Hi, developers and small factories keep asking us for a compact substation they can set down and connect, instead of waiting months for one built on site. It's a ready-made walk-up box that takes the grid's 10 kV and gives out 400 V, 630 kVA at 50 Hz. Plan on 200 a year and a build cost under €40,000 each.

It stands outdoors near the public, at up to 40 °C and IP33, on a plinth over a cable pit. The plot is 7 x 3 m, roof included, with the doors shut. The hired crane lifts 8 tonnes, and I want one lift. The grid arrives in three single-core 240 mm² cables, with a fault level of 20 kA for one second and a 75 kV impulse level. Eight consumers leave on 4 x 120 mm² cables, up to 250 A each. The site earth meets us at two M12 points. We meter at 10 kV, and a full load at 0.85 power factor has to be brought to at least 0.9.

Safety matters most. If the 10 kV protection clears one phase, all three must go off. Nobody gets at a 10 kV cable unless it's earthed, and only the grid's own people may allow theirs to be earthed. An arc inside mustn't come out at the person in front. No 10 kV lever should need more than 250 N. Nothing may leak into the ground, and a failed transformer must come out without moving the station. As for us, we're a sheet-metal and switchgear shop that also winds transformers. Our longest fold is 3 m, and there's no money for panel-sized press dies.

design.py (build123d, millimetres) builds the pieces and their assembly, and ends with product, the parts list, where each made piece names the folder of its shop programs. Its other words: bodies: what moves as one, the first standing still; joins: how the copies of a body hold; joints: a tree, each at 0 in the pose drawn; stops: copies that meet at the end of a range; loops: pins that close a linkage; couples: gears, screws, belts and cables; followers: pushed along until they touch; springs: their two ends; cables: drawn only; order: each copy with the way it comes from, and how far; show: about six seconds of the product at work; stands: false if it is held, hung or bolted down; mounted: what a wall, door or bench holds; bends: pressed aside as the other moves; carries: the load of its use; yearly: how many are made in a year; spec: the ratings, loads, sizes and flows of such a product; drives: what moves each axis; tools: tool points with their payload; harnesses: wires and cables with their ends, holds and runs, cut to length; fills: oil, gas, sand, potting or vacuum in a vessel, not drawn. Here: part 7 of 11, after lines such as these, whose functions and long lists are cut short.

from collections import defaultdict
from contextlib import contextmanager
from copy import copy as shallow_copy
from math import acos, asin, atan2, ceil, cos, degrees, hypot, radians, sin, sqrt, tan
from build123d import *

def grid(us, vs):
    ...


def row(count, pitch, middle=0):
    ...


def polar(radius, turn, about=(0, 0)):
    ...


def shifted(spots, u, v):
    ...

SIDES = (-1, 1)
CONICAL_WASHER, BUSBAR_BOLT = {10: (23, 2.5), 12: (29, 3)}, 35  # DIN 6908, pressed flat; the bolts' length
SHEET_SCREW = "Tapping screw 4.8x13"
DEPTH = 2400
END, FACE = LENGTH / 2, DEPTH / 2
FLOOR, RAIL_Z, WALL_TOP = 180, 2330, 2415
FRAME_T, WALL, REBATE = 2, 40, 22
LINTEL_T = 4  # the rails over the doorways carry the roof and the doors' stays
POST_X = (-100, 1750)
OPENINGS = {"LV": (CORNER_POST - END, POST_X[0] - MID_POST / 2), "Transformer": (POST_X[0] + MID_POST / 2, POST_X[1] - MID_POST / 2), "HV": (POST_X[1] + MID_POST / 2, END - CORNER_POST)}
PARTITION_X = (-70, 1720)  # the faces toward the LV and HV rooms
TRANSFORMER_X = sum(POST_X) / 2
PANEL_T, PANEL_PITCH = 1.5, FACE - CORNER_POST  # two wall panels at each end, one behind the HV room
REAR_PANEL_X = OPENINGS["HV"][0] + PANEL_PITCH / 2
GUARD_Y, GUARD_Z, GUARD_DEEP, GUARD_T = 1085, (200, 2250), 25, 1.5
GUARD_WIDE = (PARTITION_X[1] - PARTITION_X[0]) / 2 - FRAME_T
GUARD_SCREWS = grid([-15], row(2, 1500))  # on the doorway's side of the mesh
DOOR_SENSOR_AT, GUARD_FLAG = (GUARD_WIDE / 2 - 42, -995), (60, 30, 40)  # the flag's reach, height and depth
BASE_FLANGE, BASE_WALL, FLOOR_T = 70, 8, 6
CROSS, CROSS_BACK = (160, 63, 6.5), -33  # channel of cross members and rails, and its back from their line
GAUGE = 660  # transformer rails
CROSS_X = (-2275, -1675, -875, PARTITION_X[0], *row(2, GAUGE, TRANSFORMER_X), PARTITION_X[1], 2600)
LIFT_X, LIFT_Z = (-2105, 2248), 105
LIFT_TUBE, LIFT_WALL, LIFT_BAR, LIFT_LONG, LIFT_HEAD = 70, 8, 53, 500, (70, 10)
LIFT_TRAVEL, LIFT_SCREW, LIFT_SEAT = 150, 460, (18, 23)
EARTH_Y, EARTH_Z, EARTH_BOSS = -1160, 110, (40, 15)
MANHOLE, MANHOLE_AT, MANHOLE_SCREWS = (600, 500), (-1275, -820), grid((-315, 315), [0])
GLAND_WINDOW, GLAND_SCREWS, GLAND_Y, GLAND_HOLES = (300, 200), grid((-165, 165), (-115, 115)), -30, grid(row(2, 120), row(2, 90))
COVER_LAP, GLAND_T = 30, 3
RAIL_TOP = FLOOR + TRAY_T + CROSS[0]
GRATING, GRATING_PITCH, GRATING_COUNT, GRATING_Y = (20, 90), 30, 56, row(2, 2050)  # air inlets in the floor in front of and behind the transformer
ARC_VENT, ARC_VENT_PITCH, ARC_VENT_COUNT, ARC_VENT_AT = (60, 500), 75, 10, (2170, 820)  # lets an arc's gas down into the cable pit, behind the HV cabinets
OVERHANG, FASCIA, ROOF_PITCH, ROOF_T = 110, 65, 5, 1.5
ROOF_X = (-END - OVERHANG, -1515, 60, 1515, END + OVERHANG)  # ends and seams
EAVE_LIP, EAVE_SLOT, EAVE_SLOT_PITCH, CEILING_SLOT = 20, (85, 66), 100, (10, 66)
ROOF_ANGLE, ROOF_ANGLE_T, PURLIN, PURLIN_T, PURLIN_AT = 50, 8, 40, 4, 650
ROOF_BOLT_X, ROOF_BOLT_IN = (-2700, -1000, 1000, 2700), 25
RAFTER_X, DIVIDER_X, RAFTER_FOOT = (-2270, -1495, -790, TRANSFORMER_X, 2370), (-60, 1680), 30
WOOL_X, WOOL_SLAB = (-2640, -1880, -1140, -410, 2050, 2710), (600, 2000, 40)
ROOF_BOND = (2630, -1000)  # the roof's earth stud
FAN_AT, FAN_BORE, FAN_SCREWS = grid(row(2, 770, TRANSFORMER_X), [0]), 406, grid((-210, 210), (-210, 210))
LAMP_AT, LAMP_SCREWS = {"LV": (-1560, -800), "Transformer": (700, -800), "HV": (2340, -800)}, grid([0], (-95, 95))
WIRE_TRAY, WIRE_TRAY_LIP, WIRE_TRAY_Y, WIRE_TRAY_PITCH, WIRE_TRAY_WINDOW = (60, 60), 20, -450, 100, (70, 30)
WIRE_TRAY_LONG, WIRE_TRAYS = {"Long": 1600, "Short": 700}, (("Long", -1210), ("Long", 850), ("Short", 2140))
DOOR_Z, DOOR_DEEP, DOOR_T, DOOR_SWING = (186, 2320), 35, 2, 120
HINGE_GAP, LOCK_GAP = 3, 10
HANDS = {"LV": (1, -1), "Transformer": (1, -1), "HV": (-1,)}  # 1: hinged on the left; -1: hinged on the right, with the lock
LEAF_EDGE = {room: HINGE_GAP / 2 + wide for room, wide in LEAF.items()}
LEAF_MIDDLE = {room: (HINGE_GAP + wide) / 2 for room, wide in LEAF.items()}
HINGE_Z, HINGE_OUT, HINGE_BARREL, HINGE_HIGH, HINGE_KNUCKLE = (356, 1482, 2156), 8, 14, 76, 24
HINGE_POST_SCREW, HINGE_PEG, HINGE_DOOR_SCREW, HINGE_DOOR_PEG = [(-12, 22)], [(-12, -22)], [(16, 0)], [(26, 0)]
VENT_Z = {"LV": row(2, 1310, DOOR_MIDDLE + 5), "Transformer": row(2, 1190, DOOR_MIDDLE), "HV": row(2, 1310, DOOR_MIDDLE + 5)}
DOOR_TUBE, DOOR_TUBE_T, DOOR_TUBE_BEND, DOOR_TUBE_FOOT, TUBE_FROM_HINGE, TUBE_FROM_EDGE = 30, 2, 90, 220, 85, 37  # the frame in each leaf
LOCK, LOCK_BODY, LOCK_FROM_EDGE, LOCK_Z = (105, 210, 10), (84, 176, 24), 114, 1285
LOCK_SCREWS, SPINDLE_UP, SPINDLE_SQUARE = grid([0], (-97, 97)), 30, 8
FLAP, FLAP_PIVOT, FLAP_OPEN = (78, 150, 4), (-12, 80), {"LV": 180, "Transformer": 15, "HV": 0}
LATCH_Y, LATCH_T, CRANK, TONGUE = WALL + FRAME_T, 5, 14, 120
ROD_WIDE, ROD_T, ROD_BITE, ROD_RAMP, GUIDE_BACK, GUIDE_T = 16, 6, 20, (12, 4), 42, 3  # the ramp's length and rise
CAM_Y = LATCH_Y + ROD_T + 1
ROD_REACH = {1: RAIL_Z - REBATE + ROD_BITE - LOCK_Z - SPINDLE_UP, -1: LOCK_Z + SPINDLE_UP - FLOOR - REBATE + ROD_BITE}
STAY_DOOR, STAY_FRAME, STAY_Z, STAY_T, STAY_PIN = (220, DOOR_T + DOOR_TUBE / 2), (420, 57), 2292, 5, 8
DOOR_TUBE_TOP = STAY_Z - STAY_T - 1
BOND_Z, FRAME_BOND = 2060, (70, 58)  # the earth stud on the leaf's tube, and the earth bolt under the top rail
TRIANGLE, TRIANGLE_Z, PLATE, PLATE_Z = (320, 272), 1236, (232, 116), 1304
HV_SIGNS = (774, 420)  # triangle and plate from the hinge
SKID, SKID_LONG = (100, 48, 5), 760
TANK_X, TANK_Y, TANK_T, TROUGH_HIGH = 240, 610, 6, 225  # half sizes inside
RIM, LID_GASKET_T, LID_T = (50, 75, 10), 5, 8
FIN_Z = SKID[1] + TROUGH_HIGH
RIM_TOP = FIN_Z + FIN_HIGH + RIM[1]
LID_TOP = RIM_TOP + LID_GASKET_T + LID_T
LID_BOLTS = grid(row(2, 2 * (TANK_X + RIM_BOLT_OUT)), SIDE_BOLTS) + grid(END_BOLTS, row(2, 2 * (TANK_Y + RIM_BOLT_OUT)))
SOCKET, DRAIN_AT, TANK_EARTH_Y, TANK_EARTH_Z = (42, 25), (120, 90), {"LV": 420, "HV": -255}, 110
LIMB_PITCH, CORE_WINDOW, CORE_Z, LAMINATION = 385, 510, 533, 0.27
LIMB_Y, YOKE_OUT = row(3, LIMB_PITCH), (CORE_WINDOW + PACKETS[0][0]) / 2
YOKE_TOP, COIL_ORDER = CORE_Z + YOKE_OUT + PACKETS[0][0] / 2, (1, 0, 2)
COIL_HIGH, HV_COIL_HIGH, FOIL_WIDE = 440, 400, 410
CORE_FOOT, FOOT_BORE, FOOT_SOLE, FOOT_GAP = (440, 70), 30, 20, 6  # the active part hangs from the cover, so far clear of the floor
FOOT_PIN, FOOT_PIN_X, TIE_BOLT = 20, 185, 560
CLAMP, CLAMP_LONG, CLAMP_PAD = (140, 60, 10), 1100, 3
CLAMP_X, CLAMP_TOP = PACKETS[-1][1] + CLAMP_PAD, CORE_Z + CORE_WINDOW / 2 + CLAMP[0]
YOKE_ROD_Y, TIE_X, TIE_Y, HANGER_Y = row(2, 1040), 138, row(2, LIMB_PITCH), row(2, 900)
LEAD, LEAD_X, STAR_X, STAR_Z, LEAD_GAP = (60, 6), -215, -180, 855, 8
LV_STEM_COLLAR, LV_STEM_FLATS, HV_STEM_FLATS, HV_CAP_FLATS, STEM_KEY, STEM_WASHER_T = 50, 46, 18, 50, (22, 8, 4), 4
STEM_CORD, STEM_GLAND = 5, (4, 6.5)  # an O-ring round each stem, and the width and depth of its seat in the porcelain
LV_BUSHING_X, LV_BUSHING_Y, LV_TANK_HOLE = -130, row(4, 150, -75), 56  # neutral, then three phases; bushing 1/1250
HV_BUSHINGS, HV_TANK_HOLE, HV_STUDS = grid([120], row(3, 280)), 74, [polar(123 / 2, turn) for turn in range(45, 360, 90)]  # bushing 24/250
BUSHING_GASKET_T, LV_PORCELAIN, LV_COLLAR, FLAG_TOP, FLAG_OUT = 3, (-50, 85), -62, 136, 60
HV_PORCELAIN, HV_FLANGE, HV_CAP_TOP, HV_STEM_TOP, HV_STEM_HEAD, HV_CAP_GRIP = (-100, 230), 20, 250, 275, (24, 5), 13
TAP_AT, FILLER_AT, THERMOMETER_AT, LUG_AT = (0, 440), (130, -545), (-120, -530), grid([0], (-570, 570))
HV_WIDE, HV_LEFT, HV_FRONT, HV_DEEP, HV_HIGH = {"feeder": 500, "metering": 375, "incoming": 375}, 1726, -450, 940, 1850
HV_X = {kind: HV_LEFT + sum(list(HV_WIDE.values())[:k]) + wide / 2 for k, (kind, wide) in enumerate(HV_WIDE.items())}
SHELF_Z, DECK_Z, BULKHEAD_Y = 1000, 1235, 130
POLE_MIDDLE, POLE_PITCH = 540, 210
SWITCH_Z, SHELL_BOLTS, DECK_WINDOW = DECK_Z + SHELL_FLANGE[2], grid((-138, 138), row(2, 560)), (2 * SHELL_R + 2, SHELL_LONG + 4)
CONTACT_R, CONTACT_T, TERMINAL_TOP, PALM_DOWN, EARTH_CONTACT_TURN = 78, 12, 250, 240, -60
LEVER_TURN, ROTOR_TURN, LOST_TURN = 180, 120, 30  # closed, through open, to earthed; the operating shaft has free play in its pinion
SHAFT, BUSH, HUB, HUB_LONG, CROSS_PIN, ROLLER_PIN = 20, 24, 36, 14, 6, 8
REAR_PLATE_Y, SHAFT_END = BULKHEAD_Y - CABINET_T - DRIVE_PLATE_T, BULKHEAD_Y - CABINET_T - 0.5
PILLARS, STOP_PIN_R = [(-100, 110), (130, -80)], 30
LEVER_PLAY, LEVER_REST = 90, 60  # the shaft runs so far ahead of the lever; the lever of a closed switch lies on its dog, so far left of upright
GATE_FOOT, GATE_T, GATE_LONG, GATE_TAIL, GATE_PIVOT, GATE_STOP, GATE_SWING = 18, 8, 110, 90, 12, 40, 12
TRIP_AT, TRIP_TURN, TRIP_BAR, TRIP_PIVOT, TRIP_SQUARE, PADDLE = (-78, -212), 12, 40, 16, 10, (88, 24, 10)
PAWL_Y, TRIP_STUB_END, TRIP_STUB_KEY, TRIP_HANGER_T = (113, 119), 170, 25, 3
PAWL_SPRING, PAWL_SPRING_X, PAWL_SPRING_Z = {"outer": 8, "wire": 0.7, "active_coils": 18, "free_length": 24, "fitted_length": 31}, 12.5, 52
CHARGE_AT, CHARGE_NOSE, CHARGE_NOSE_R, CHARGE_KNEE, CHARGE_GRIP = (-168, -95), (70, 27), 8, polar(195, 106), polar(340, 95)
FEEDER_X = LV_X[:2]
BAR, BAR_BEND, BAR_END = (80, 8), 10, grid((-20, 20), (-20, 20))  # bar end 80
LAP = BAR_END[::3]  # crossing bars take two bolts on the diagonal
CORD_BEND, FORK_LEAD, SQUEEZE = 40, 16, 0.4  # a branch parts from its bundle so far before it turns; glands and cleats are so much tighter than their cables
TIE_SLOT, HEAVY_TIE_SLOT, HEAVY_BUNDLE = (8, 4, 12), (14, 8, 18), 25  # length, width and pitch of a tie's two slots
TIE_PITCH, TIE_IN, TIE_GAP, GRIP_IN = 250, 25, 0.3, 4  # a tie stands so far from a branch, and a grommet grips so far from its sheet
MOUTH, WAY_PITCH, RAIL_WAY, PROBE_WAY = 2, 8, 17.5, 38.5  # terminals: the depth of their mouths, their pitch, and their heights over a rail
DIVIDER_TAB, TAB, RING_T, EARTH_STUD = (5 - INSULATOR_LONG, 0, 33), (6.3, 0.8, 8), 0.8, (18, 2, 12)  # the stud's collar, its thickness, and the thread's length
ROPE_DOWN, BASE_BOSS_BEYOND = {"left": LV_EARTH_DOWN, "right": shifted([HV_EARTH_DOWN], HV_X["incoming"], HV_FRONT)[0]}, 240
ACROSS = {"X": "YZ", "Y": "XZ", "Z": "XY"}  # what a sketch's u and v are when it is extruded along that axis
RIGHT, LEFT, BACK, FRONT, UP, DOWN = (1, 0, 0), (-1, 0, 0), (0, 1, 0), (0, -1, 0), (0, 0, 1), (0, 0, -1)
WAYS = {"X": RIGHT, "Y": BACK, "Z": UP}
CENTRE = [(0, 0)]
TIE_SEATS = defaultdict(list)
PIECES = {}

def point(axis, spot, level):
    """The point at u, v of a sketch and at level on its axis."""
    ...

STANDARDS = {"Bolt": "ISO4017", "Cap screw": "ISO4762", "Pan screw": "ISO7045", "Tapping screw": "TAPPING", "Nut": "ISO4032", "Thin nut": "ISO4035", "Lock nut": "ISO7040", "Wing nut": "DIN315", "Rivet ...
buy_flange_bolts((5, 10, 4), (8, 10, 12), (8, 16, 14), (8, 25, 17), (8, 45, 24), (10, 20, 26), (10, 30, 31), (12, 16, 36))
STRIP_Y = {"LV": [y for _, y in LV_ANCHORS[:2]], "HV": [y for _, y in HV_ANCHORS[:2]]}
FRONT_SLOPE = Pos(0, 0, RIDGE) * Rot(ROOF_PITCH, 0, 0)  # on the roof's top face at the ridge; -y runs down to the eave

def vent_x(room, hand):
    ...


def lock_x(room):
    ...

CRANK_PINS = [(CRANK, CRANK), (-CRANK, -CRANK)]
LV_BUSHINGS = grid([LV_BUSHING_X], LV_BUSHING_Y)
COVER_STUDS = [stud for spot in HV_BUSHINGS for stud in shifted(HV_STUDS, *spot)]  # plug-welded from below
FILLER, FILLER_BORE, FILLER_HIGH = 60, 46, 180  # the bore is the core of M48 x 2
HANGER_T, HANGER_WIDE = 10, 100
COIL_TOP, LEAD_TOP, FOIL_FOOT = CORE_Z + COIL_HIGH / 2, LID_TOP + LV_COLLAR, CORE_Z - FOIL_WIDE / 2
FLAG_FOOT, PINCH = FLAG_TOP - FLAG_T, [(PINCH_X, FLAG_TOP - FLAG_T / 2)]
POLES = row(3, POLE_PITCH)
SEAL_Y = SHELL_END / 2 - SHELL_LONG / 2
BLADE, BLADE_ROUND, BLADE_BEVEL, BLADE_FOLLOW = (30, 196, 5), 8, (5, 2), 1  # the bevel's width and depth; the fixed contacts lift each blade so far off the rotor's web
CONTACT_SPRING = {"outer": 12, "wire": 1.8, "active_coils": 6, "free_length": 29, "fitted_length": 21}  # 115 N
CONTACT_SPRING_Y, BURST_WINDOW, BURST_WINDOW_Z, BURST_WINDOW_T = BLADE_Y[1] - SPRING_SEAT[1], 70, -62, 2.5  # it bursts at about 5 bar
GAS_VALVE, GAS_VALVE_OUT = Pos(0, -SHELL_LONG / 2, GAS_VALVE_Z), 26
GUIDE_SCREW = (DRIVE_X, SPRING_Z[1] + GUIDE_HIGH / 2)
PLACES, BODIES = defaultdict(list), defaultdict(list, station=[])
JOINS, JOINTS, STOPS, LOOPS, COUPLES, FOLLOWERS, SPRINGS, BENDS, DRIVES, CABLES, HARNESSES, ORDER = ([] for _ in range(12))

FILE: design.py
class Bench:
    """Where copies are put together: it has a frame for places and ways, a body that takes them, and its steps of the order."""

    def __init__(self, frame=Location(), body="station", steps=ORDER, name=None):
        self.frame, self.body, self.steps, self.name = frame, body, steps, name

    def at(self, place=Location(), body=None):
        return Bench(self.frame * place, body or self.body, self.steps)

    def aside(self, name, place=Location(), body=None):
        """A bench for a group that is built apart, and then fitted as one."""
        return Bench(self.frame * place, body or self.body, [], name)

    def fit(self, group, way, travel, **more):
        first = not self.steps
        self.steps.append({"group": group.name, "steps": group.steps})
        self.step(["@" + group.name], None if first else way, travel, **more)

    def spot(self, *place):
        return [round(v, 3) for v in (self.frame * Pos(*place)).position]

    def spots(self, *places):
        return [self.spot(*place) for place in places]

    def way(self, way):
        return [round(v, 6) for v in (self.frame * Pos(*way)).position - self.frame.position]

    def step(self, copies, way, travel, then=(), **more):
        """Seen from its place outward, it goes travel along way, and then makes the further moves."""
        if way and self.steps:
            more |= {"path": [self.way(move) for move in ([travel * w for w in way], *then)]} if then else {"from": self.way(way), "travel": travel}
        self.steps.append({"put": copies, **more})

    def copy(self, piece, place=Location(), body=None, **joins):
        """A further copy of a piece, with its joins: weld=[copies] and the like."""
        kind, _, size = piece.rpartition(" ")
        if piece not in PIECES:
            PIECES[piece] = {"bought": f"{STANDARDS[kind]} {size}"}
        PLACES[piece].append(self.frame * place)
        name = f"{piece}-{len(PLACES[piece])}"
        BODIES[body or self.body].append(name)
        JOINS.extend([name, other, how] for how, others in joins.items() for other in ([others] if isinstance(others, str) else others))
        return name

    def put(self, piece, place=Location(), way=UP, travel=100, body=None, then=(), **joins):
        name = self.copy(piece, place, body, **joins)
        self.step([name], way, travel, then)
        return name

    def cast(self, piece, inserts):
        """Resin that is poured round its inserts."""
        self.step(inserts, UP, 100)
        return self.put(piece, overmould=inserts)

    def fasten(self, piece, centres, level, way, travel=None, then=(), **joins):
        """Screws, rivets or nuts that bear on a face at level and come from way."""
        axis = "XYZ"[[abs(w) for w in way].index(1)]
        names = [self.copy(piece, Plane(point(axis, c, level), WAYS[ACROSS[axis][0]], way).location, **joins) for c in centres]
        length = piece.rpartition(" ")[2].partition("x")[2]
        self.step(names, way, travel or float(length or 25) + 2, then)
        return names

    def bolt_through(self, bolt, centres, head, nut, way, travel=None, then=()):
        self.fasten(bolt, centres, head, way, travel, then)
        self.fasten("Nut " + bolt.split()[1].partition("x")[0], centres, nut, [-w for w in way], travel, then)

    def bolt_bars(self, size, centres, head, way, nut=None, then=()):
        """A joint that carries current; without a nut's level, the bolts go into a tapped terminal."""
        self.fasten(f"Busbar bolt M{size}", centres, head, way, BUSBAR_BOLT, then)
        if nut:
            self.fasten(f"Busbar nut M{size}", centres, nut, [-w for w in way], 20)

    def bolt_lap(self, middle, head, way, then=(), bar_then=()):
        """Two main bars that cross or lap: a nut bar behind them, and two bolts on the diagonal."""
        axis = "XYZ"[[abs(w) for w in way].index(1)]
        behind = tuple(-w for w in way)
        self.put("Nut bar", Plane(point(axis, middle, head - 2 * BAR[1] * sum(way)), point(axis, LAP[1], 0), behind).location, behind, 20, then=bar_then)
        self.bolt_bars(12, shifted(LAP, *middle), head, way, then=then)

    def joint(self, name, kind, place, axis, span=None, **more):
        """A joint on this bench's body; the body that it moves has the joint's name."""
        JOINTS.append({"name": name, "type": kind, "on": self.body, "moves": name, "at": self.spot(*place), "axis": self.way(axis), **({"range": list(span)} if span else {}), **more})
        return JOINTS[-1]


def copies(piece, shape):
    return [place * shape for place in PLACES[piece]]


def placed(copy):
    piece, _, number = copy.rpartition("-")
    return PLACES[piece][int(number) - 1]


def duct_place(place, along, opening):
    return Plane(place, Vector(opening).cross(Vector(along)), along).location


PHASES, STANDS_OUT = ("L1", "L2", "L3"), {"M12 power": 46, "M12 4": 40, "ferrule": 5, "ring M5": 11, "ring M8": 11}  # from its seat to where the wire is free
COLOURS = defaultdict(lambda: "red", L1="brown", L2="black", L3="grey", L="brown", N="blue", PE="green-yellow", S1="black", S2="grey")  # by a net's last word; IEC 60445


def bundle(count, diameter):
    return diameter * (1.2 * sqrt(count) if count > 1 else 1)


def bend(before, corner, after, radius):
    """Points on the arc that rounds a corner."""
    come, go = (corner - before).normalized(), (after - corner).normalized()
    turn = radians(come.get_angle(go))
    if turn < 0.01:
        return [corner]
    start, inward, steps = corner - come * radius * tan(turn / 2), (go - come * come.dot(go)).normalized(), ceil(3 * turn)
    return [start + (come * sin(turn * k / steps) + inward * (1 - cos(turn * k / steps))) * radius for k in range(steps + 1)]


class Harness:
    """Wires and cables that are laid right after a bench's last step. Places and ways are the bench's; ends and holds go by their names."""

    def __init__(self, bench, name):
        self.bench, self.places = bench, {}
        self.ends, self.holds, self.runs, self.wires, self.cables = {}, {}, [], [], []
        HARNESSES.append({"name": name, "after": bench.steps[-1]["put"][0], "ends": self.ends, "holds": self.holds, "runs": self.runs, "wires": self.wires, "cables": self.cables})

    def at(self, place=Location(), body=None):
        view = shallow_copy(self)
        view.bench = self.bench.at(place, body)
        return view

    def end(self, name, on, by, place, out, across=None, **more):
        """Across is the row of its pins, or a ring's axis."""
        spot, way = self.bench.spot(*place), self.bench.way(out)
        self.ends[name] = {**({"on": on} if on else {}), "by": by, "at": spot, "along" if by == "strip" else "out": way, **({"row": self.bench.way(across)} if across else {}), **more}
        self.places[name] = Vector(spot) + Vector(way) * STANDS_OUT.get(by, 0)
        return name

    def clamps(self, name, on, place, out, across, labels, pitch=WAY_PITCH, by="ferrule", **more):
        """A row of screw terminals."""
        pins = {label: self.bench.spot(*(Vector(place) + Vector(across) * step)) for label, step in zip(labels, row(len(labels), pitch))}
        return self.end(name, on, by, place, out, across, pins=pins, **more)

    def plug(self, name, on, place, out, **more):
        return self.end(name, on, "M12 power", place, out, keyed="numbered sleeves, as on the sockets", **more)

    def ring(self, name, fastener, place, out, face, then=(), stud=None):
        """A ring terminal under a bolt of its own, or under the nut of a stud."""
        on = self.bench.put(fastener, Plane(Vector(place) + Vector(face) * RING_T, out, face).location, face, 14, then=then)
        return self.end(name, stud or on, "ring " + fastener.split()[-1].partition("x")[0], place, out, face, after=on)

    def hold(self, kind, place, along, **more):
        name = f"{kind} {len(self.holds) + 1}"
        self.holds[name] = {"at": self.bench.spot(*place), "along": self.bench.way(along), **more}
        self.places[name] = Vector(self.holds[name]["at"])
        return name

    def fork(self, place, along):
        return self.hold("fork", place, along)

    def grip(self, by, place, along, **more):
        return self.hold("grip", place, along, by=by, **more)

    def dress(self, *via, duct=None, **more):
        """Single wires, bent by hand at each corner."""
        run = [item for stop in via for item in ([stop, 0] if isinstance(stop, str) else [self.bench.spot(*stop)])]
        self.runs.append({"via": run[:-1], **({"in": duct} if duct else {"dressed": True}), **more})

    def lay(self, *via, radius=CORD_BEND):
        """Cables, straight from corner to corner and bent round each; that gives their free lengths."""
        points = [self.places[stop] if isinstance(stop, str) else Vector(self.bench.spot(*stop)) for stop in via]
        run, stretch = [via[0]], points[:1]
        for k, stop in enumerate(via[1:], 1):
            if isinstance(stop, str):
                length = sum((b - a).length for a, b in zip(stretch, [*stretch[1:], points[k]]))
                run += [round(length, 1), *[[round(v, 1) for v in place] for place in stretch[1:]], stop]
                stretch = [points[k]]
            else:
                stretch += bend(*points[k - 1:k + 2], radius)
        self.runs.append(run)

    def comb(self, root, way, branches, duct=None, lane=None, last_in=None):
        """A straight bundle from its root, in a duct or tied in a lane. Each branch begins with its corner on that line."""
        for (corner, *branch), (beyond, *_) in zip(branches, branches[1:]):
            fork = self.fork(Vector(corner) - Vector(way) * FORK_LEAD, way)
            spans = (self.places[fork] - self.places[root[0]]).length > TIE_PITCH / 2  # a shorter stretch keeps its own shape
            self.dress(*root, fork, duct=duct if spans else None)
            self.dress(fork, corner, *branch)
            first, last = Vector(corner) + Vector(way) * TIE_IN, Vector(beyond) - Vector(way) * (FORK_LEAD + TIE_IN)
            root = [fork, *[lane.tie(place, way) for place in (first, last)[:1 + ((last - first).length > TIE_PITCH / 2)] if lane]]
        self.dress(*root, *branches[-1], duct=last_in)

    def wire(self, net, first, second, kind, *amps):
        self.wires.append([net, first, second, f"{kind} {COLOURS[net.split()[-1]]}", *amps])

    def earth(self, kind, *via):
        """A protective conductor on a way of its own."""
        self.dress(*via)
        self.wire("PE", f"{via[0]}.1", f"{via[-1]}.1", kind)

    def cable(self, kind, first, second, cores, **more):
        self.cables.append({"kind": kind, "from": first, "to": second, "cores": cores, **more})

    def cord(self, first, second, nets, amps, sheath=""):
        """A cable of 1.5 mm2 between M12 power plugs, whose pins are 1, 3 and PE."""
        cores = [[net, pin, pin, colour, amps * (net != "PE")] for net, pin, colour in zip(nets, ("1", "3", "PE"), ("brown", "blue" if "N" in nets else "black", "green-yellow"))]
        self.cable(f"{len(nets)}x1.5 {sheath}cable", first, second, cores)


@contextmanager
def at_one_go(bench):
    """The harnesses begun here are laid together; their lugs, rings and cleats are tightened when all their bolts are in."""
    first = len(HARNESSES)
    yield
    for harness in HARNESSES[first:]:
        harness["after"] = HARNESSES[first]["after"]
        for stop in (*harness["ends"].values(), *harness["holds"].values()):
            if "after" in stop and stop["after"] in [copy for step in bench.steps for copy in step.get("put", ())]:
                stop["after"] = bench.steps[-1]["put"][0]


class Lane:
    """Where a bundle lies on the face of a sheet, at a level; called with u and v of a sketch on that face, it gives the bundle's middle."""

    def __init__(self, loom, sheet, level, out, thick):
        self.loom, self.sheet, self.out, self.lift, self.slot = loom, sheet, out, thick / 2 + TIE_GAP, HEAVY_TIE_SLOT if thick > HEAVY_BUNDLE else TIE_SLOT
        self.axis, self.level = "XYZ"[[abs(w) for w in out].index(1)], level + sum(out) * self.lift

    def __call__(self, u, v):
        return tuple(point(self.axis, (u, v), self.level))

    def tie(self, place, along):
        """A cable tie through two slots, which the sheet gets here."""
        seat = self.loom.bench.frame * Plane(Vector(place) - Vector(self.out) * self.lift, along, self.out).location
        TIE_SEATS[self.sheet.rpartition("-")[0]].append((placed(self.sheet).inverse() * seat, self.slot))
        return self.loom.hold("tie", place, along, tie=self.sheet)

    def tape(self, u, v, along):
        return self.loom.hold("tape", self(u, v), along, by="tape", on=self.sheet)

    def ties(self, first, last):
        """At both places, and evenly between them."""
        start, span = Vector(self(*first)), Vector(self(*last)) - Vector(self(*first))
        gaps = ceil(span.length / TIE_PITCH)
        return [self.tie(start + span * k / gaps, span.normalized()) for k in range(gaps + 1)]


station = Bench()
HALF_TURN, UPSIDE_DOWN = Rot(0, 0, 180), Rot(0, 180, 0)


FACES = {"front": Pos(0, -FACE, 0), "rear": HALF_TURN * Pos(0, -FACE, 0), "left": Rot(0, 0, -90) * Pos(0, -END, 0), "right": Rot(0, 0, 90) * Pos(0, -END, 0)}  # y points inward on each
REAR_WALL = Pos(REAR_PANEL_X, 0, 0) * FACES["rear"]
DOORWAYS = grid(["front"], OPENINGS) + grid(["rear"], ("LV", "Transformer"))
BASE, POSTS, RAILS, SILLS = {}, {}, {}, {}


def build_base():
    """All arc-welded."""
    BASE["front"] = station.put("Base front", FACES["front"])
    crosses = [station.put("Cross member", Pos(x, 0, FLOOR - FLOOR_T), BACK, weld=BASE["front"]) for x in CROSS_X]
    BASE["rear"] = station.put("Base rear", Pos(0, FACE, 0), BACK, weld=crosses)
    sides = list(BASE.values())
    for face, side in zip(("left", "right"), SIDES):
        end = station.at(FACES[face])
        BASE[face] = end.put("Base end", way=FRONT, weld=sides)
        end.put("Earth boss", Pos(-EARTH_Y, 0, EARTH_Z), FRONT, weld=BASE[face])
        end.fasten("Bolt M12x20", [(-EARTH_Y, EARTH_Z)], -EARTH_BOSS[1], FRONT)
        BOSSES[face] = end.put("Earth boss", Pos(side * ROPE_DOWN[face][1] + BASE_BOSS_BEYOND, BASE_WALL, FLOOR / 2) * HALF_TURN, BACK, weld=BASE[face])
    for x in LIFT_X:
        BASE[x] = station.put("Lifting tube", Pos(x, 0, LIFT_Z) * UPSIDE_DOWN, FRONT, DEPTH + 10, weld=sides)
    for room, under in (("LV", crosses[:3]), ("HV", crosses[7:])):
        for y in STRIP_Y[room]:
            station.put(f"{room} anchor strip", Pos(0, y, FLOOR - FLOOR_T), weld=[*under, f"{room} floor-1"])
    floors = [station.put(f"{room} floor", Pos(0, 0, FLOOR), weld=sides + under) for room, under in zip(OPENINGS, (crosses[:4], crosses[3:7], crosses[6:]))]
    for y in GRATING_Y:
        station.put("Floor screen", Pos(TRANSFORMER_X, y, FLOOR), weld=floors[1])
    station.put("Arc vent screen", Pos(*ARC_VENT_AT, FLOOR), weld=floors[2])
    tray = station.put("Oil tray", Pos(TRANSFORMER_X, 0, FLOOR), weld=floors[1])
    for turn in (0, 180):
        station.put("Transformer rail", Pos(TRANSFORMER_X, 0, RAIL_TOP) * Rot(0, 0, turn) * Pos(GAUGE / 2, 0, 0), travel=200, weld=tray)


def fit_lifting_bars():
    """The slots lie underneath, where they drain and a key reaches the stop screws."""
    for number, (x, turn) in enumerate(grid(LIFT_X, (0, 180)), 1):
        name, mouth = f"lifting bar {number}", station.at(Pos(x, 0, LIFT_Z) * Rot(0, 0, turn) * FACES["front"] * UPSIDE_DOWN)
        bar = mouth.put("Lifting bar", way=FRONT, travel=LIFT_LONG + 10, body=name)
        screw, = mouth.at(body=name).fasten("Cap screw M10x16", [(0, LIFT_SCREW)], LIFT_SEAT[1], UP, 40)
        mouth.joint(name, "slide", (0, 0, 0), FRONT, (0, LIFT_TRAVEL), holds_by="hand")
        STOPS.extend([{"joint": name, "at": 0, "between": [bar, BASE[x]]}, {"joint": name, "at": LIFT_TRAVEL, "between": [screw, BASE[x]]}])


def build_frame():
    """Posts, rails, sills and partitions are arc-welded to the base and to each other."""
    for face, hand, kinds in (("front", 1, ("Left corner", "Hinge", "Lock", "Right corner")), ("rear", -1, ("Right corner", "Hinge", "Wall", "Plain corner"))):
        POSTS[face] = [station.at(FACES[face]).put(f"{kind} post", Pos(hand * x, 0, FLOOR), weld=BASE[face]) for kind, x in zip(kinds, (-END, *POST_X, END))]
    for k, room in enumerate(("LV", "HV")):
        station.put(f"{room} partition", Pos(PARTITION_X[k], 0, 0), UP, WALL_TOP, weld=["Transformer floor-1", POSTS["front"][k + 1], POSTS["rear"][k + 1]])
    bounds, level = (-END, *POST_X, END), (RAIL_Z + WALL_TOP) / 2
    for (face, turn), (k, room) in grid((("front", 0), ("rear", 180)), list(enumerate(OPENINGS))):
        before = list(RAILS.values())[-1:] if k else []
        RAILS[face, room] = station.put(f"{room} top rail", Pos(sum(bounds[k:k + 2]) / 2, 0, level) * Rot(turn, 0, 0) * FACES["front"], weld=POSTS[face][k:k + 2] + before)
    for face, room in DOORWAYS:
        SILLS[face, room] = fit_sills(doorway(face, room), f"{room} sill", BASE[face], RAILS[face, room])
    for face, room, k in (("left", "LV", 0), ("right", "HV", 3)):
        RAILS[face] = station.put("End top rail", FACES[face] * Pos(0, 0, level), weld=[RAILS["front", room], RAILS["rear", room], POSTS["front"][k], POSTS["rear"][k]])


def doorway(face, room):
    """A bench at the middle of a room's opening; the rear doorways repeat the front ones"""
    return station.at(Pos(sum(OPENINGS[room]) / 2, 0, 0) * FACES[face])


def fit_sills(bay, piece, base, rail):
    return [bay.put(piece, Pos(0, 0, FLOOR), FRONT, weld=base), bay.put(piece, Pos(0, 0, RAIL_Z) * UPSIDE_DOWN, FRONT, weld=rail)]


def fit_floor_covers():
    for piece, (x, y), screws, thick in (("Manhole cover", MANHOLE_AT, MANHOLE_SCREWS, FLOOR_T), *[("Gland plate", (x, GLAND_Y), GLAND_SCREWS, GLAND_T) for x in FEEDER_X]):
        seat = station.at(Pos(x, y, FLOOR))
        seat.put(piece)
        seat.fasten("Bolt M6x12", screws, thick, UP)


def fit_walls():
    """The skins' flanges are bedded in sealant, and stitch-welded to the frame and to each other."""
    bays = [(REAR_WALL, [BASE["rear"], RAILS["rear", "HV"], *POSTS["rear"][2:]])]
    for face, posts in (("left", (POSTS["rear"][0], POSTS["front"][0])), ("right", (POSTS["front"][3], POSTS["rear"][3]))):
        for x, post in zip(row(2, PANEL_PITCH), posts):
            bays.append((FACES[face] * Pos(x, 0, 0), [BASE[face], RAILS[face], post, *[f"Wall skin-{len(bays)}"] * (x > 0)]))
    for number, (place, frame) in enumerate(bays, 1):
        seat = station.at(place)
        panel = seat.aside(f"wall panel {number}")
        skin = panel.put("Wall skin", weld=frame)
        wool = panel.put("Wall wool", way=BACK, glue=skin)
        panel.put("Wall liner", way=BACK, glue=wool, weld=skin)  # spot-welded
        seat.fit(panel, FRONT, 100)


def fit_guards():
    for turn in (0, 180):
        seat = station.at(Pos(TRANSFORMER_X, 0, sum(GUARD_Z) / 2) * Rot(0, 0, turn) * Pos(0, -GUARD_Y, 0))
        for over in (0, 180):
            half = seat.at(Rot(0, over, 0))
            guard = half.aside(f"guard {len(PLACES['Guard mesh']) + 1}", Pos(-GUARD_WIDE / 2, 0, 0))
            frame = guard.put("Guard frame" if over else "Flag guard frame")
            guard.put("Guard mesh", way=BACK, travel=50, weld=frame)
            if over:
                guard.put("Door sensor", Pos(*point("Y", DOOR_SENSOR_AT, -GUARD_T)), FRONT, snap=frame)
            seat.fit(guard, BACK, 90, then=[(-60 if over else 60, 0, 0), (0, 0, WALL_TOP)])  # in service it goes through the open doorway
            half.fasten(SHEET_SCREW, GUARD_SCREWS, GUARD_T - GUARD_WIDE, RIGHT)
        for over in (0, 180):
            seat.at(Rot(0, over, 0)).fasten(SHEET_SCREW, GUARD_SCREWS[:1], -GUARD_T, LEFT)


def fit_roof():
    """One stitch-welded unit, bolted to the top rails from inside; it is lifted by a sling under each overhanging end."""
    roof = station.aside("roof", Pos(0, 0, WALL_TOP))
    eaves = [roof.put("Eave angle", FACES["front"])]
    ties = [roof.put("Roof tie", Pos(x, 0, 0) * Rot(0, 0, turn), weld=eaves) for x, turn in zip((-END, *PARTITION_X, END), (0, 0, 180, 180))]
    eaves.append(roof.put("Eave angle", Pos(0, FACE, 0) * Rot(90, 0, 0), BACK, weld=ties))
    ceilings = [roof.put(f"{room} ceiling", Pos(0, 0, ROOF_ANGLE_T), weld=eaves) for room in OPENINGS]
    ceiling_at = lambda x: ceilings[sum(x > edge for edge in PARTITION_X)]
    trays = [roof.put(f"{kind} wire tray", Pos(x, WIRE_TRAY_Y, ROOF_ANGLE_T), DOWN, weld=ceiling_at(x)) for kind, x in WIRE_TRAYS]
    STUDS["roof"], = roof.fasten("Earth stud", [ROOF_BOND], ROOF_ANGLE_T, DOWN, weld=ceilings[2])
    rafters = [roof.put(piece, Pos(x, 0, 0), weld=[*eaves, ceiling_at(x)]) for piece, places in (("Rafter", RAFTER_X), ("Roof divider", DIVIDER_X)) for x in places]
    slopes = [Rot(0, 0, turn) * FRONT_SLOPE for turn in (0, 180)]
    for x in WOOL_X:
        roof.put("Roof wool", Pos(x, 0, ROOF_ANGLE_T + ROOF_T), UP, 200, glue=ceiling_at(x))
    purlins = [roof.at(slope).put("Purlin", Pos(0, -PURLIN_AT, -ROOF_T), weld=rafters) for slope in slopes]
    soffits = [roof.put("Soffit", FACES[face], weld=eave) for face, eave in zip(("front", "rear"), eaves)]
    for face, soffit in zip(("front", "rear"), soffits):
        roof.put("Eave screen", FACES[face] * Pos(0, (EAVE_LIP - OVERHANG) / 2, ROOF_T), weld=soffit)
    under = lambda k: [rafter for rafter, x in zip(rafters, RAFTER_X + DIVIDER_X) if ROOF_X[k] < x < ROOF_X[k + 1]]
    sheets = [roof.put(f"{kind} roof sheet", Pos(sum(ROOF_X[k:k + 2]) / 2, 0, 0) * Rot(0, 0, 180 * (k == 3)), UP, 250, weld=soffits + purlins + under(k)) for k, kind in enumerate(("End", "Wide", "Narrow", "End"))]
    for turn, k in ((0, 0), (180, -1)):
        roof.at(Rot(0, 0, turn)).put("Gable", Pos(ROOF_X[0], 0, 0), LEFT, 150, weld=[ties[k], sheets[k]])
    for k, slope in grid((1, 2, 3), slopes):
        roof.put("Seam cap", Pos(ROOF_X[k], 0, 0) * slope, weld=sheets[k - 1:k + 1])
    for number, (x, y) in enumerate(FAN_AT, 1):
        name, seat = f"fan {number}", roof.at(Pos(x, y, ROOF_ANGLE_T))
        unit = [seat.copy("Fan case"), seat.copy("Fan rotor", body=name)]
        seat.step(unit, DOWN, 100)
        seat.fasten(SHEET_SCREW, FAN_SCREWS, -2, DOWN)
        seat.joint(name, "hinge", (0, 0, -80), UP)
        DRIVES.append({"joint": name, "by": unit, "rated": 0.6, "peak": 1.0, "speed": 8400, "brake": False})
        roof.put("Edge guard", Pos(x, WIRE_TRAY_Y + WIRE_TRAY[0] - ROOF_T / 2, ROOF_ANGLE_T + WIRE_TRAY_LIP - WIRE_TRAY[1]), UP, 15, then=[(0, 50, 0)], glue=trays[1])
    for tray, (x, y) in zip(trays, LAMP_AT.values()):
        roof.put("Window grommet", Pos(x, WIRE_TRAY_Y, ROOF_ANGLE_T - WIRE_TRAY[1] / 2), FRONT, 50, press=tray)
        seat = roof.at(Pos(x, y, ROOF_ANGLE_T))
        seat.put("Room lamp", way=DOWN)
        seat.fasten(SHEET_SCREW, LAMP_SCREWS, -3, DOWN)
    station.fit(roof, UP, 300)
    station.fasten("Bolt M8x16", grid(ROOF_BOLT_X, row(2, DEPTH - 2 * ROOF_BOLT_IN)), WALL_TOP - LINTEL_T, DOWN)


def door_name(face, room, hand):
    return f"{face} {room} door" if room == "HV" else f"{face} {room} {'left' if hand > 0 else 'right'} door"


def hinge_line(face, room, hand):
    return doorway(face, room).at(Pos(-hand * (OPENINGS[room][1] - OPENINGS[room][0] - HINGE_GAP) / 2, 0, 0))


LEAVES = [(face, room, hand) for face, room in DOORWAYS for hand in HANDS[room]]
STAY_STUDS = {}


def fit_stay_studs():
    for face, room, hand in LEAVES:
        STAY_STUDS[face, room, hand] = hinge_line(face, room, hand).put("Stay stud", Pos(hand * STAY_FRAME[0], STAY_FRAME[1], STAY_Z), DOWN, weld=[RAILS[face, room], SILLS[face, room][1]])


def hang_door(face, room, hand):
    """The frame is stitch-welded to the leaf; pockets and grilles are spot-welded."""
    name, post = door_name(face, room, hand), hinge_line(face, room, hand)
    door, handle = post.aside(name, body=name), f"{face} {room} handle"
    vented = (face, room) != ("rear", "LV")
    skin = door.put(name.removeprefix(face + " ") if vented else name.replace("rear LV", "Plain"))
    tube = door.put(f"{room} door frame", Pos(0, STAY_DOOR[1], 0) * Rot(0, 0, 90 - 90 * hand), BACK, weld=skin)
    STUDS[door.body], = door.fasten("Earth stud", [(hand * TUBE_FROM_HINGE, BOND_Z)], DOOR_T + DOOR_TUBE, BACK, weld=tube)
    kind, pockets = "Grille" if room == "Transformer" else "Louvre", []
    vents = [door.at(Pos(vent_x(room, hand), 0, z)) for z in VENT_Z[room] if vented]
    for vent in vents:
        if room == "Transformer":
            vent.put("Grille", way=FRONT, weld=skin)
        pockets.append(vent.put(f"{kind} filter pocket", Pos(0, DOOR_T, 0), BACK, weld=skin))
    spindle = Pos(lock_x(room), 0, LOCK_Z + SPINDLE_UP)
    if hand > 0:
        strip = door.put("Meeting strip", Pos(LEAF_EDGE[room], 0, 0), BACK, weld=skin)
        door.put("Meeting gasket", Pos(LEAF_EDGE[room], 0, 0), FRONT, glue=strip)
    else:
        for side in SIDES:
            door.put("Rod guide", spindle * Rot(0, 90 - 90 * side, 0) * Pos(CRANK, 0, ROD_REACH[side] - GUIDE_BACK), BACK, weld=skin)
        fit_lock(door.at(Pos(lock_x(room), 0, LOCK_Z)), face, room)
    for vent, seat in zip(vents, pockets):
        vent.put(f"{kind} filter", Pos(0, DOOR_T, 0), UP, 100, rests=seat)
    triangle, plate = HV_SIGNS if room == "HV" else [LEAF_MIDDLE[room]] * 2
    if hand == HANDS[room][0]:
        door.put("Warning triangle", Pos(hand * triangle, 0, TRIANGLE_Z), FRONT, glue=skin)
    if hand < 0 and face == "front":
        door.put("Room plate", Pos(hand * plate, 0, PLATE_Z), FRONT, glue=skin)
    hinges = [Pos(0, 0, z) * Rot(0, 90 - 90 * hand, 0) for z in HINGE_Z]
    for place in hinges:
        door.step([door.copy("Hinge foot", place, "station"), door.copy("Hinge wing", place)], FRONT, 50)
        door.at(place).fasten("Pan screw M5x8", HINGE_DOOR_SCREW, DOOR_T, BACK, 50)
    nut, arm = hang_stay(post, name, hand)
    post.fit(door, FRONT, 200)
    for place in hinges:
        post.at(place).fasten("Pan screw M5x8", HINGE_POST_SCREW, FRAME_T, BACK, 100)
    after = {handle: 90, **({door_name(face, room, -1): 90} if hand > 0 else {})}
    post.joint(name, "hinge", (0, -HINGE_OUT, HINGE_Z[1]), (0, 0, -hand), (0, DOOR_SWING), after=after, holds_by=[nut, arm])
    pin_stay(post, name, hand, arm, STAY_STUDS[face, room, hand])
    if hand < 0:
        fit_latch(post.at(spindle, handle), name)
    return post, name, hand


def fit_lock(seat, face, room):
    flap, handle, lifted = f"{face} {room} flap", f"{face} {room} handle", FLAP_OPEN[room] if face == "front" else 0
    unit = [seat.copy("Lock case"), seat.copy("Lock flap", Pos(0, *FLAP_PIVOT) * Rot(-lifted, 0, 0), flap), seat.copy("Lock handle", Pos(0, 0, SPINDLE_UP), handle)]
    seat.step(unit, FRONT, 100)
    seat.fasten("Pan screw M5x8", LOCK_SCREWS, DOOR_T, BACK, 60)
    seat.joint(flap, "hinge", (0, *FLAP_PIVOT), LEFT, (-lifted, 180 - lifted), holds_by=unit[:2])
    seat.joint(handle, "hinge", (0, LOCK_BODY[2], SPINDLE_UP), BACK, (0, 90), holds_by=unit[::2], after={flap: 180 - lifted})  # its stops are in the lock


def fit_latch(spindle, door):
    """The cam's tongue bears behind the frame, and its cranks shoot a rod up and a rod down."""
    for side, kind in ((1, "Upper"), (-1, "Lower")):
        name, pin = f"{spindle.body} {kind.lower()} rod", (side * CRANK, LATCH_Y, side * CRANK)
        spindle.put(f"{kind} latch rod", Pos(*pin) * Rot(0, 90 - 90 * side, 0), (0, 0, -side), GUIDE_BACK + 8, name, [(0, 35, 0)])
        spindle.joint(name, "hinge", pin, BACK)
        LOOPS.append({"between": [name, door], "type": "slot", "at": spindle.spot(side * CRANK, LATCH_Y + ROD_T / 2, side * (ROD_REACH[side] - GUIDE_BACK + GUIDE_T / 2)), "axis": spindle.way(BACK), "along": UP})
    spindle.put("Latch cam", Pos(0, CAM_Y, 0), BACK)
    for piece, spots in (("Flange bolt M5x10", CENTRE), ("Rivet 5x12", CRANK_PINS)):
        spindle.fasten(piece, spots, CAM_Y + LATCH_T, BACK, 35)


def stay_line(hand):
    """The door's pin, the frame's stud, and the heading from one to the other."""
    pin, fixed = (hand * STAY_DOOR[0], STAY_DOOR[1]), (hand * STAY_FRAME[0], STAY_FRAME[1])
    return pin, fixed, degrees(atan2(fixed[1] - pin[1], fixed[0] - pin[0]))


def hang_stay(post, door, hand):
    """The arm goes on its stud before the leaf is hung; the wing nut clamps it."""
    pin, fixed, heading = stay_line(hand)
    arm = post.put("Stay arm", Pos(*pin, STAY_Z) * Rot(0, 0, heading), DOWN, 20, door + " stay", [(0, -200, 0)])
    return [*post.fasten("Wing nut M8", [fixed], STAY_Z - STAY_T, DOWN), arm]


def pin_stay(post, door, hand, arm, stud):
    """The slot's end stops the door."""
    name, (pin, fixed, heading) = door + " stay", stay_line(hand)
    post.at(body=door).fasten("Rivet 8x36.3", [pin], DOOR_TUBE_TOP - DOOR_TUBE, DOWN, 45, [(0, 100, 0)])
    post.at(body=door).joint(name, "hinge", (*pin, STAY_Z), UP)
    LOOPS.append({"between": [name, "station"], "type": "slot", "at": post.spot(*fixed, STAY_Z - STAY_T / 2), "axis": UP, "along": post.way((*polar(1, heading), 0))})
    STOPS.append({"joint": door, "at": DOOR_SWING, "between": [arm, stud]})


def fit_doors():
    for face, room in DOORWAYS:
        doorway(face, room).put(f"{room} door gasket", Pos(0, 0, (FLOOR + RAIL_Z) / 2), FRONT, glue=SILLS[face, room])
    doors = [hang_door(face, room, hand) for face, room, hand in LEAVES]
    with at_one_go(station):
        for door in doors:
            bond_door(*door)


TRANSFORMER = Pos(TRANSFORMER_X, 0, RAIL_TOP)


def screw_in(mouth, fitting, gasket):
    mouth.put(gasket)
    mouth.put(fitting, Pos(0, 0, BUSHING_GASKET_T), travel=160)


def build_tank(tank):
    """Seam-welded oil-tight."""
    trough = tank.put("Tank trough")
    for y in row(2, GAUGE):
        tank.put("Tank skid", Pos(0, y, 0), DOWN, weld=trough)
    tank.fasten(f"Dowel {FOOT_PIN}x50", list(zip(row(2, 2 * FOOT_PIN_X), HANGER_Y)), SKID[1] + TANK_T, UP, weld=trough)
    ends = [tank.at(Rot(0, 0, turn)).put(piece, Pos(0, -TANK_Y, 0), FRONT, weld=trough) for piece, turn in (("Tank end", 180), ("Tank drain end", 0))]
    sides = [tank.put("Side fin wall", Rot(0, 0, turn) * Pos(0, TANK_X, FIN_Z), weld=trough) for turn in (90, 270)]
    walls = [tank.put("End fin wall", Rot(0, 0, turn) * Pos(0, TANK_Y, FIN_Z), weld=[end, *sides]) for turn, end in zip((0, 180), ends)]
    rims = [tank.put("Side rim", Rot(0, 0, turn) * Pos(0, TANK_X, RIM_TOP), weld=side) for turn, side in zip((90, 270), sides)]
    for turn, wall in zip((0, 180), walls):
        tank.put("End rim", Rot(0, 0, turn) * Pos(0, TANK_Y, RIM_TOP), weld=[wall, *rims])
    tank.put("Fin tie", Pos(0, 0, FIN_Z), weld=sides + walls)
    front = tank.at(Pos(0, -TANK_Y - TANK_T, 0))
    drain = Pos(*point("Y", DRAIN_AT, 0)) * Rot(90, 0, 0)
    front.put("Tank socket", drain, FRONT, weld=ends[1])
    for (room, y), side in zip(TANK_EARTH_Y.items(), SIDES):
        BOSSES[room] = tank.put("Earth boss", Pos(side * (TANK_X + TANK_T), y, TANK_EARTH_Z) * Rot(0, 0, 90 * side), (side, 0, 0), weld=trough)
    screw_in(front.at(drain * Pos(0, 0, SOCKET[1])), "Drain valve", "Socket gasket")
    tank.put("Tank gasket", Pos(0, 0, RIM_TOP))


def clamp_yoke(core, iron):
    """Drawn for the upper yoke; the lower one is the same turned over. Gives the clamp on the HV side."""
    clamps = []
    for turn in (0, 180):
        side = core.at(Rot(0, 0, turn) * Pos(CLAMP_X, 0, CORE_WINDOW / 2))
        clamps.append(side.put("Yoke clamp", way=FRONT, travel=CLAMP_LONG, glue=side.put("Clamp pad", way=FRONT, travel=CLAMP_LONG, glue=iron)))  # the pad is resin-coated, and bonds in the drying oven
    rods, web = grid(YOKE_ROD_Y, [(CORE_WINDOW + CLAMP[0]) / 2]), CLAMP_X + CLAMP[2]
    core.fasten("Bolt M16x250", rods, web, RIGHT)
    core.fasten("Lock nut M16", rods, -web, LEFT)
    return clamps[0]


def fit_coil(active, phase):
    """The leads are brazed to the foil's two ends on the winder, before the tubes go on; gives the lead to the star point."""
    coil, middle = active.aside(f"coil {'ABC'[phase]}"), Pos(0, LIMB_Y[phase], CORE_Z)
    foil = coil.put("LV winding", middle)
    star = coil.put("Star lead", Pos(0, LIMB_Y[phase], 0), solder=foil)  # torch-brazed
    coil.put(f"Phase lead {'ABC'[phase]}", way=LEFT, solder=foil)
    tubes = [coil.put(piece, middle, DOWN, COIL_HIGH) for piece in ("Core tube", "Barrier tube", "HV winding")]
    coil.put("Coil end ring", middle * Rot(180, 0, 0) * Pos(0, 0, COIL_HIGH / 2), DOWN, glue=[foil, *tubes])
    coil.put("Coil end ring", middle * Pos(0, 0, COIL_HIGH / 2), UP, 30, then=[(300, 0, 0)], glue=[foil, *tubes])
    active.fit(coil, UP, 750)
    return star

def build_active_part(active):
    core, over = active.at(Pos(0, 0, CORE_Z)), active.at(Pos(0, 0, CORE_Z) * Rot(180, 0, 0))
    yoke = over.put("Core yoke", Pos(0, 0, YOKE_OUT))
    limbs = [core.put("Outer limb" if y else "Middle limb", Pos(0, y, 0) * Rot(0, 0, 180 * (y < 0)), UP, 250) for y in LIMB_Y]
    lower = clamp_yoke(over, [yoke, *limbs])
    for y in HANGER_Y:
        core.put("Core foot", Pos(0, y, CORE_Z - CLAMP_TOP), DOWN)
    core.fasten("Flange bolt M10x30", grid(row(2, 2 * TIE_X), HANGER_Y), CORE_Z - CLAMP_TOP - FOOT_SOLE, DOWN, 100)
    stars = [fit_coil(active, phase) for phase in COIL_ORDER]
    top_yoke = core.put("Core yoke", Pos(0, 0, YOKE_OUT), UP, 250)
    upper = clamp_yoke(core, [top_yoke, *limbs])
    ties, flange = grid(row(2, 2 * TIE_X), TIE_Y), CORE_WINDOW / 2 + CLAMP[2]
    core.fasten("Tie bolt", ties, flange, UP, 700)
    core.fasten("Lock nut M12", ties, -flange, DOWN)
    star = active.put("Star bar", Pos(STAR_X, 0, STAR_Z), FRONT, 900, solder=stars)  # torch-brazed
    active.put("Neutral lead", Pos(0, LV_BUSHING_Y[0], 0), solder=star)
    boards = [half.put("Lead board", Pos(CLAMP_X + CLAMP[1], 0, (CORE_WINDOW + CLAMP[0]) / 2) * Rot(0, 90, 0), RIGHT, glue=clamp) for half, clamp in ((over, lower), (core, upper))]
    return [*boards, active.put("Lead board", Pos(0, 0, YOKE_TOP), glue=top_yoke)]


def build_cover(lid):
    plate = lid.put("Tank cover")
    lid.put("Cover insert", weld=plate)
    for turn, y in grid((0, 180), HANGER_Y):
        lid.put("Core hanger", Rot(0, 0, turn) * Pos(TIE_X, y, CLAMP_TOP - LID_TOP), DOWN, weld=plate)
    for piece, spot in (("Filler pipe", FILLER_AT), ("Tank socket", THERMOMETER_AT), *grid(["Lifting lug"], LUG_AT)):
        lid.put(piece, Pos(*spot), weld=plate)
    lid.fasten("Rod M10x45", COVER_STUDS, 39, UP, weld=plate)
    for spot in HV_BUSHINGS:
        seat = lid.at(Pos(*spot))
        seat.put("HV bushing gasket")
        porcelain = seat.put("HV porcelain", travel=150)
        for turn in (90, 270):
            seat.at(Rot(0, 0, turn)).put("Bushing clamp", Pos(0, 0, HV_FLANGE), UP, 25, then=[(0, 90, 0)])
        seat.fasten("Nut M10", HV_STUDS, HV_FLANGE + 6, UP)
        seat.put("HV stem", way=DOWN, travel=400)
        seat.put("HV stem seal", Pos(0, 0, HV_PORCELAIN[1] - STEM_GLAND[1] + STEM_CORD / 2), press=porcelain)
        seat.put("HV cap")
    for spot in LV_BUSHINGS:
        seat = lid.at(Pos(*spot))
        seat.put("LV bushing gasket")
        porcelain = seat.put("LV porcelain")
        seat.put("LV inner porcelain", way=DOWN)
        seat.put("LV stem", way=DOWN, travel=250)
        seat.put("LV stem seal", Pos(0, 0, LV_PORCELAIN[1] - STEM_GLAND[1] + STEM_CORD / 2), press=porcelain)
        seat.put("Stem washer", Pos(0, 0, LV_PORCELAIN[1]))
        seat.fasten("Stem nut", CENTRE, LV_PORCELAIN[1] + STEM_WASHER_T, UP, 100)
        seat.put("LV flag")
    for spot in LV_BUSHINGS:
        lid.at(Pos(*spot)).fasten("Bolt M10x60", PINCH, -BAR[0] / 2, FRONT)
    tap = lid.at(Pos(*TAP_AT))
    tap.put("Tap changer gasket", Pos(0, 0, -LID_T) * UPSIDE_DOWN, DOWN)
    unit = [tap.put("Tap changer", way=DOWN)]
    tap.fasten("Thin nut M30x2", CENTRE, 0, UP, 30)
    unit.append(tap.put("Tap knob", body="tap changer"))
    tap.joint("tap changer", "hinge", (0, 0, 10), UP, (-48, 48), holds_by=unit)
    screw_in(lid.at(Pos(*FILLER_AT, FILLER_HIGH)), "Relief valve", "Filler gasket")
    screw_in(lid.at(Pos(*THERMOMETER_AT, SOCKET[1])), "Oil thermometer", "Socket gasket")


def fit_transformer():
    """Core and coils hang from the cover and are lowered into the tank; the whole slides in on the rails, under the flexible links, which are bent up for it."""
    tank = station.aside("transformer", TRANSFORMER)
    build_tank(tank)
    active = tank.aside("active part")
    boards = build_active_part(active)
    lid = active.aside("tank cover", Pos(0, 0, LID_TOP))
    build_cover(lid)
    active.fit(lid, UP, 300)
    active.fasten("Flange bolt M10x20", grid(row(2, 2 * TIE_X), HANGER_Y), CLAMP_TOP + HANGER_T, UP)
    active.fasten("Stem nut", LV_BUSHINGS, LEAD_TOP - LEAD[1], DOWN, 30)
    wire_active_part(active, boards)
    tank.fit(active, UP, LID_TOP)
    tank.fasten("Bolt M10x25", LID_BOLTS, LID_TOP, UP)
    station.fit(tank, FRONT, DEPTH)
    rails, feet = station.at(TRANSFORMER), grid(row(2, GAUGE), row(2, GAUGE))
    rails.fasten("Bolt M16x35", feet, SKID[2], UP, 100)
    for side, pair in zip(SIDES, (feet[:2], feet[2:])):
        rails.fasten("Lock nut M16", pair, -CROSS[2], DOWN, 40, [(side * 250, 0, 0), (0, 0, 200)])
    top = rails.at(Pos(0, 0, LID_TOP))
    top.bolt_bars(12, [bolt for x, y in LV_BUSHINGS for bolt in shifted(BAR_END, x - FLAG_OUT, y)], FLAG_TOP + BAR[1], UP)


HV_SIZE = {"feeder": "Wide HV", "metering": "Narrow HV", "incoming": "Narrow HV"}
TRIP_PLACE = Pos(TRIP_AT[0], 0, SWITCH_Z + TRIP_AT[1])
CHARGE_PLACE = Pos(CHARGE_AT[0], 0, SWITCH_Z + CHARGE_AT[1])
CATCHES, GATE_STOPS, FUSE_CLIPS = {}, {}, defaultdict(list)


def hv_place(kind):
    return Pos(HV_X[kind], HV_FRONT, FLOOR)


def unlocked(kind):
    """The gate is free and lifted, the shaft has taken up its free play, and it runs ahead of the hand."""
    return {**({"earthing lock": 90} if kind == "incoming" else {}), f"{kind} gate": GATE_SWING, **opening(kind)}


def opening(kind):
    return {f"{kind} handle": -LEVER_PLAY / 2, f"{kind} lever": LOST_TURN}


def fit_load_switch(axle, kind):
    """The two halves are bonded gas-tight round the rotor, and sealed for life."""
    switch = axle.aside(f"{kind} load switch", Pos(0, POLE_MIDDLE, 0))
    lower = switch.cast("Lower switch shell", [switch.copy("Cable contact", Pos(0, y, 0)) for y in POLES])
    rotor = switch.aside(f"{kind} rotor casting", body=f"{kind} rotor")
    rotor.cast("Switch rotor", [rotor.copy("Rotor shaft", Pos(0, -POLE_MIDDLE, 0))])
    for y, turn in grid(POLES, (0, 180)):
        pole = rotor.at(Pos(0, y, 0) * Rot(turn, 0, 0))
        blade = pole.put("Moving contact", travel=130)
        spring, ends = pole.copy("Contact spring", Pos(0, CONTACT_SPRING_Y, 0) * Rot(-90, 0, 0)), {"from": 0, "to": CONTACT_SPRING["fitted_length"]}
        pole.step([spring], RIGHT, 40, aside={blade: pole.way((0, -BLADE_FOLLOW, 0))})
        SPRINGS.append({"copy": spring, **{end: [rotor.body, pole.spot(0, CONTACT_SPRING_Y + y, 0)] for end, y in ends.items()}})
    rotor.put("Shaft seal", Pos(0, SEAL_Y, 0) * Rot(90, 0, 0), FRONT, 250, body="station")
    switch.fit(rotor, UP, 150)
    lid = switch.aside(f"{kind} upper casting")
    contacts = [lid.copy(piece, Pos(0, y, 0) * Rot(0, turn, 0)) for piece, turn in (("Bus contact", 0), ("Earth contact", EARTH_CONTACT_TURN)) for y in POLES]
    upper = lid.cast("Upper switch shell", [*contacts, lid.copy("Gas valve", GAS_VALVE)])
    JOINS.append([upper, lower, "glue"])
    switch.fit(lid, UP, 150)
    axle.fit(switch, UP, 900)


def pin_on(shaft, piece, pin_y, travel=180, then=()):
    name = shaft.put(piece, way=FRONT, travel=travel, then=then)
    shaft.put("Dowel 6x36", Pos(0, pin_y, -HUB / 2), UP, 45, press=name)
    return name


def weld_drive_frame(wall, kind, bulkhead):
    """Before the bulkhead comes near the castings; gives the rear plate."""
    axle = wall.at(Pos(0, 0, SWITCH_Z))
    plate = axle.put("Drive rear plate", Pos(0, REAR_PLATE_Y, 0), FRONT, weld=bulkhead)
    axle.step([axle.copy("Drive pillar", Pos(x, 0, z), weld=plate) for x, z in PILLARS], FRONT, 100)
    axle.put("Plunger guide", Pos(*point("Y", GUIDE_SCREW, 0)), FRONT, weld=plate)
    if kind == "feeder":
        fit_pawl(wall.at(TRIP_PLACE), bulkhead)
        axle.put("Ram frame", way=FRONT, weld=[bulkhead, plate])
        pivot, ends = wall.at(TRIP_PLACE), [(x, sum(PAWL_Y) / 2, PAWL_SPRING_Z) for x in (PAWL_SPRING_X, PAWL_SPRING_X + PAWL_SPRING["fitted_length"])]
        pivot.put("Trip bush", Pos(0, BULKHEAD_Y, 0), BACK, press=bulkhead)
        spring = pivot.put("Pawl spring", Pos(*ends[0]) * Rot(0, 90, 0), UP, 10)
        SPRINGS.append({"copy": spring, "from": ["fuse trip", pivot.spot(*ends[0])], "to": ["station", pivot.spot(*ends[1])]})
    return plate
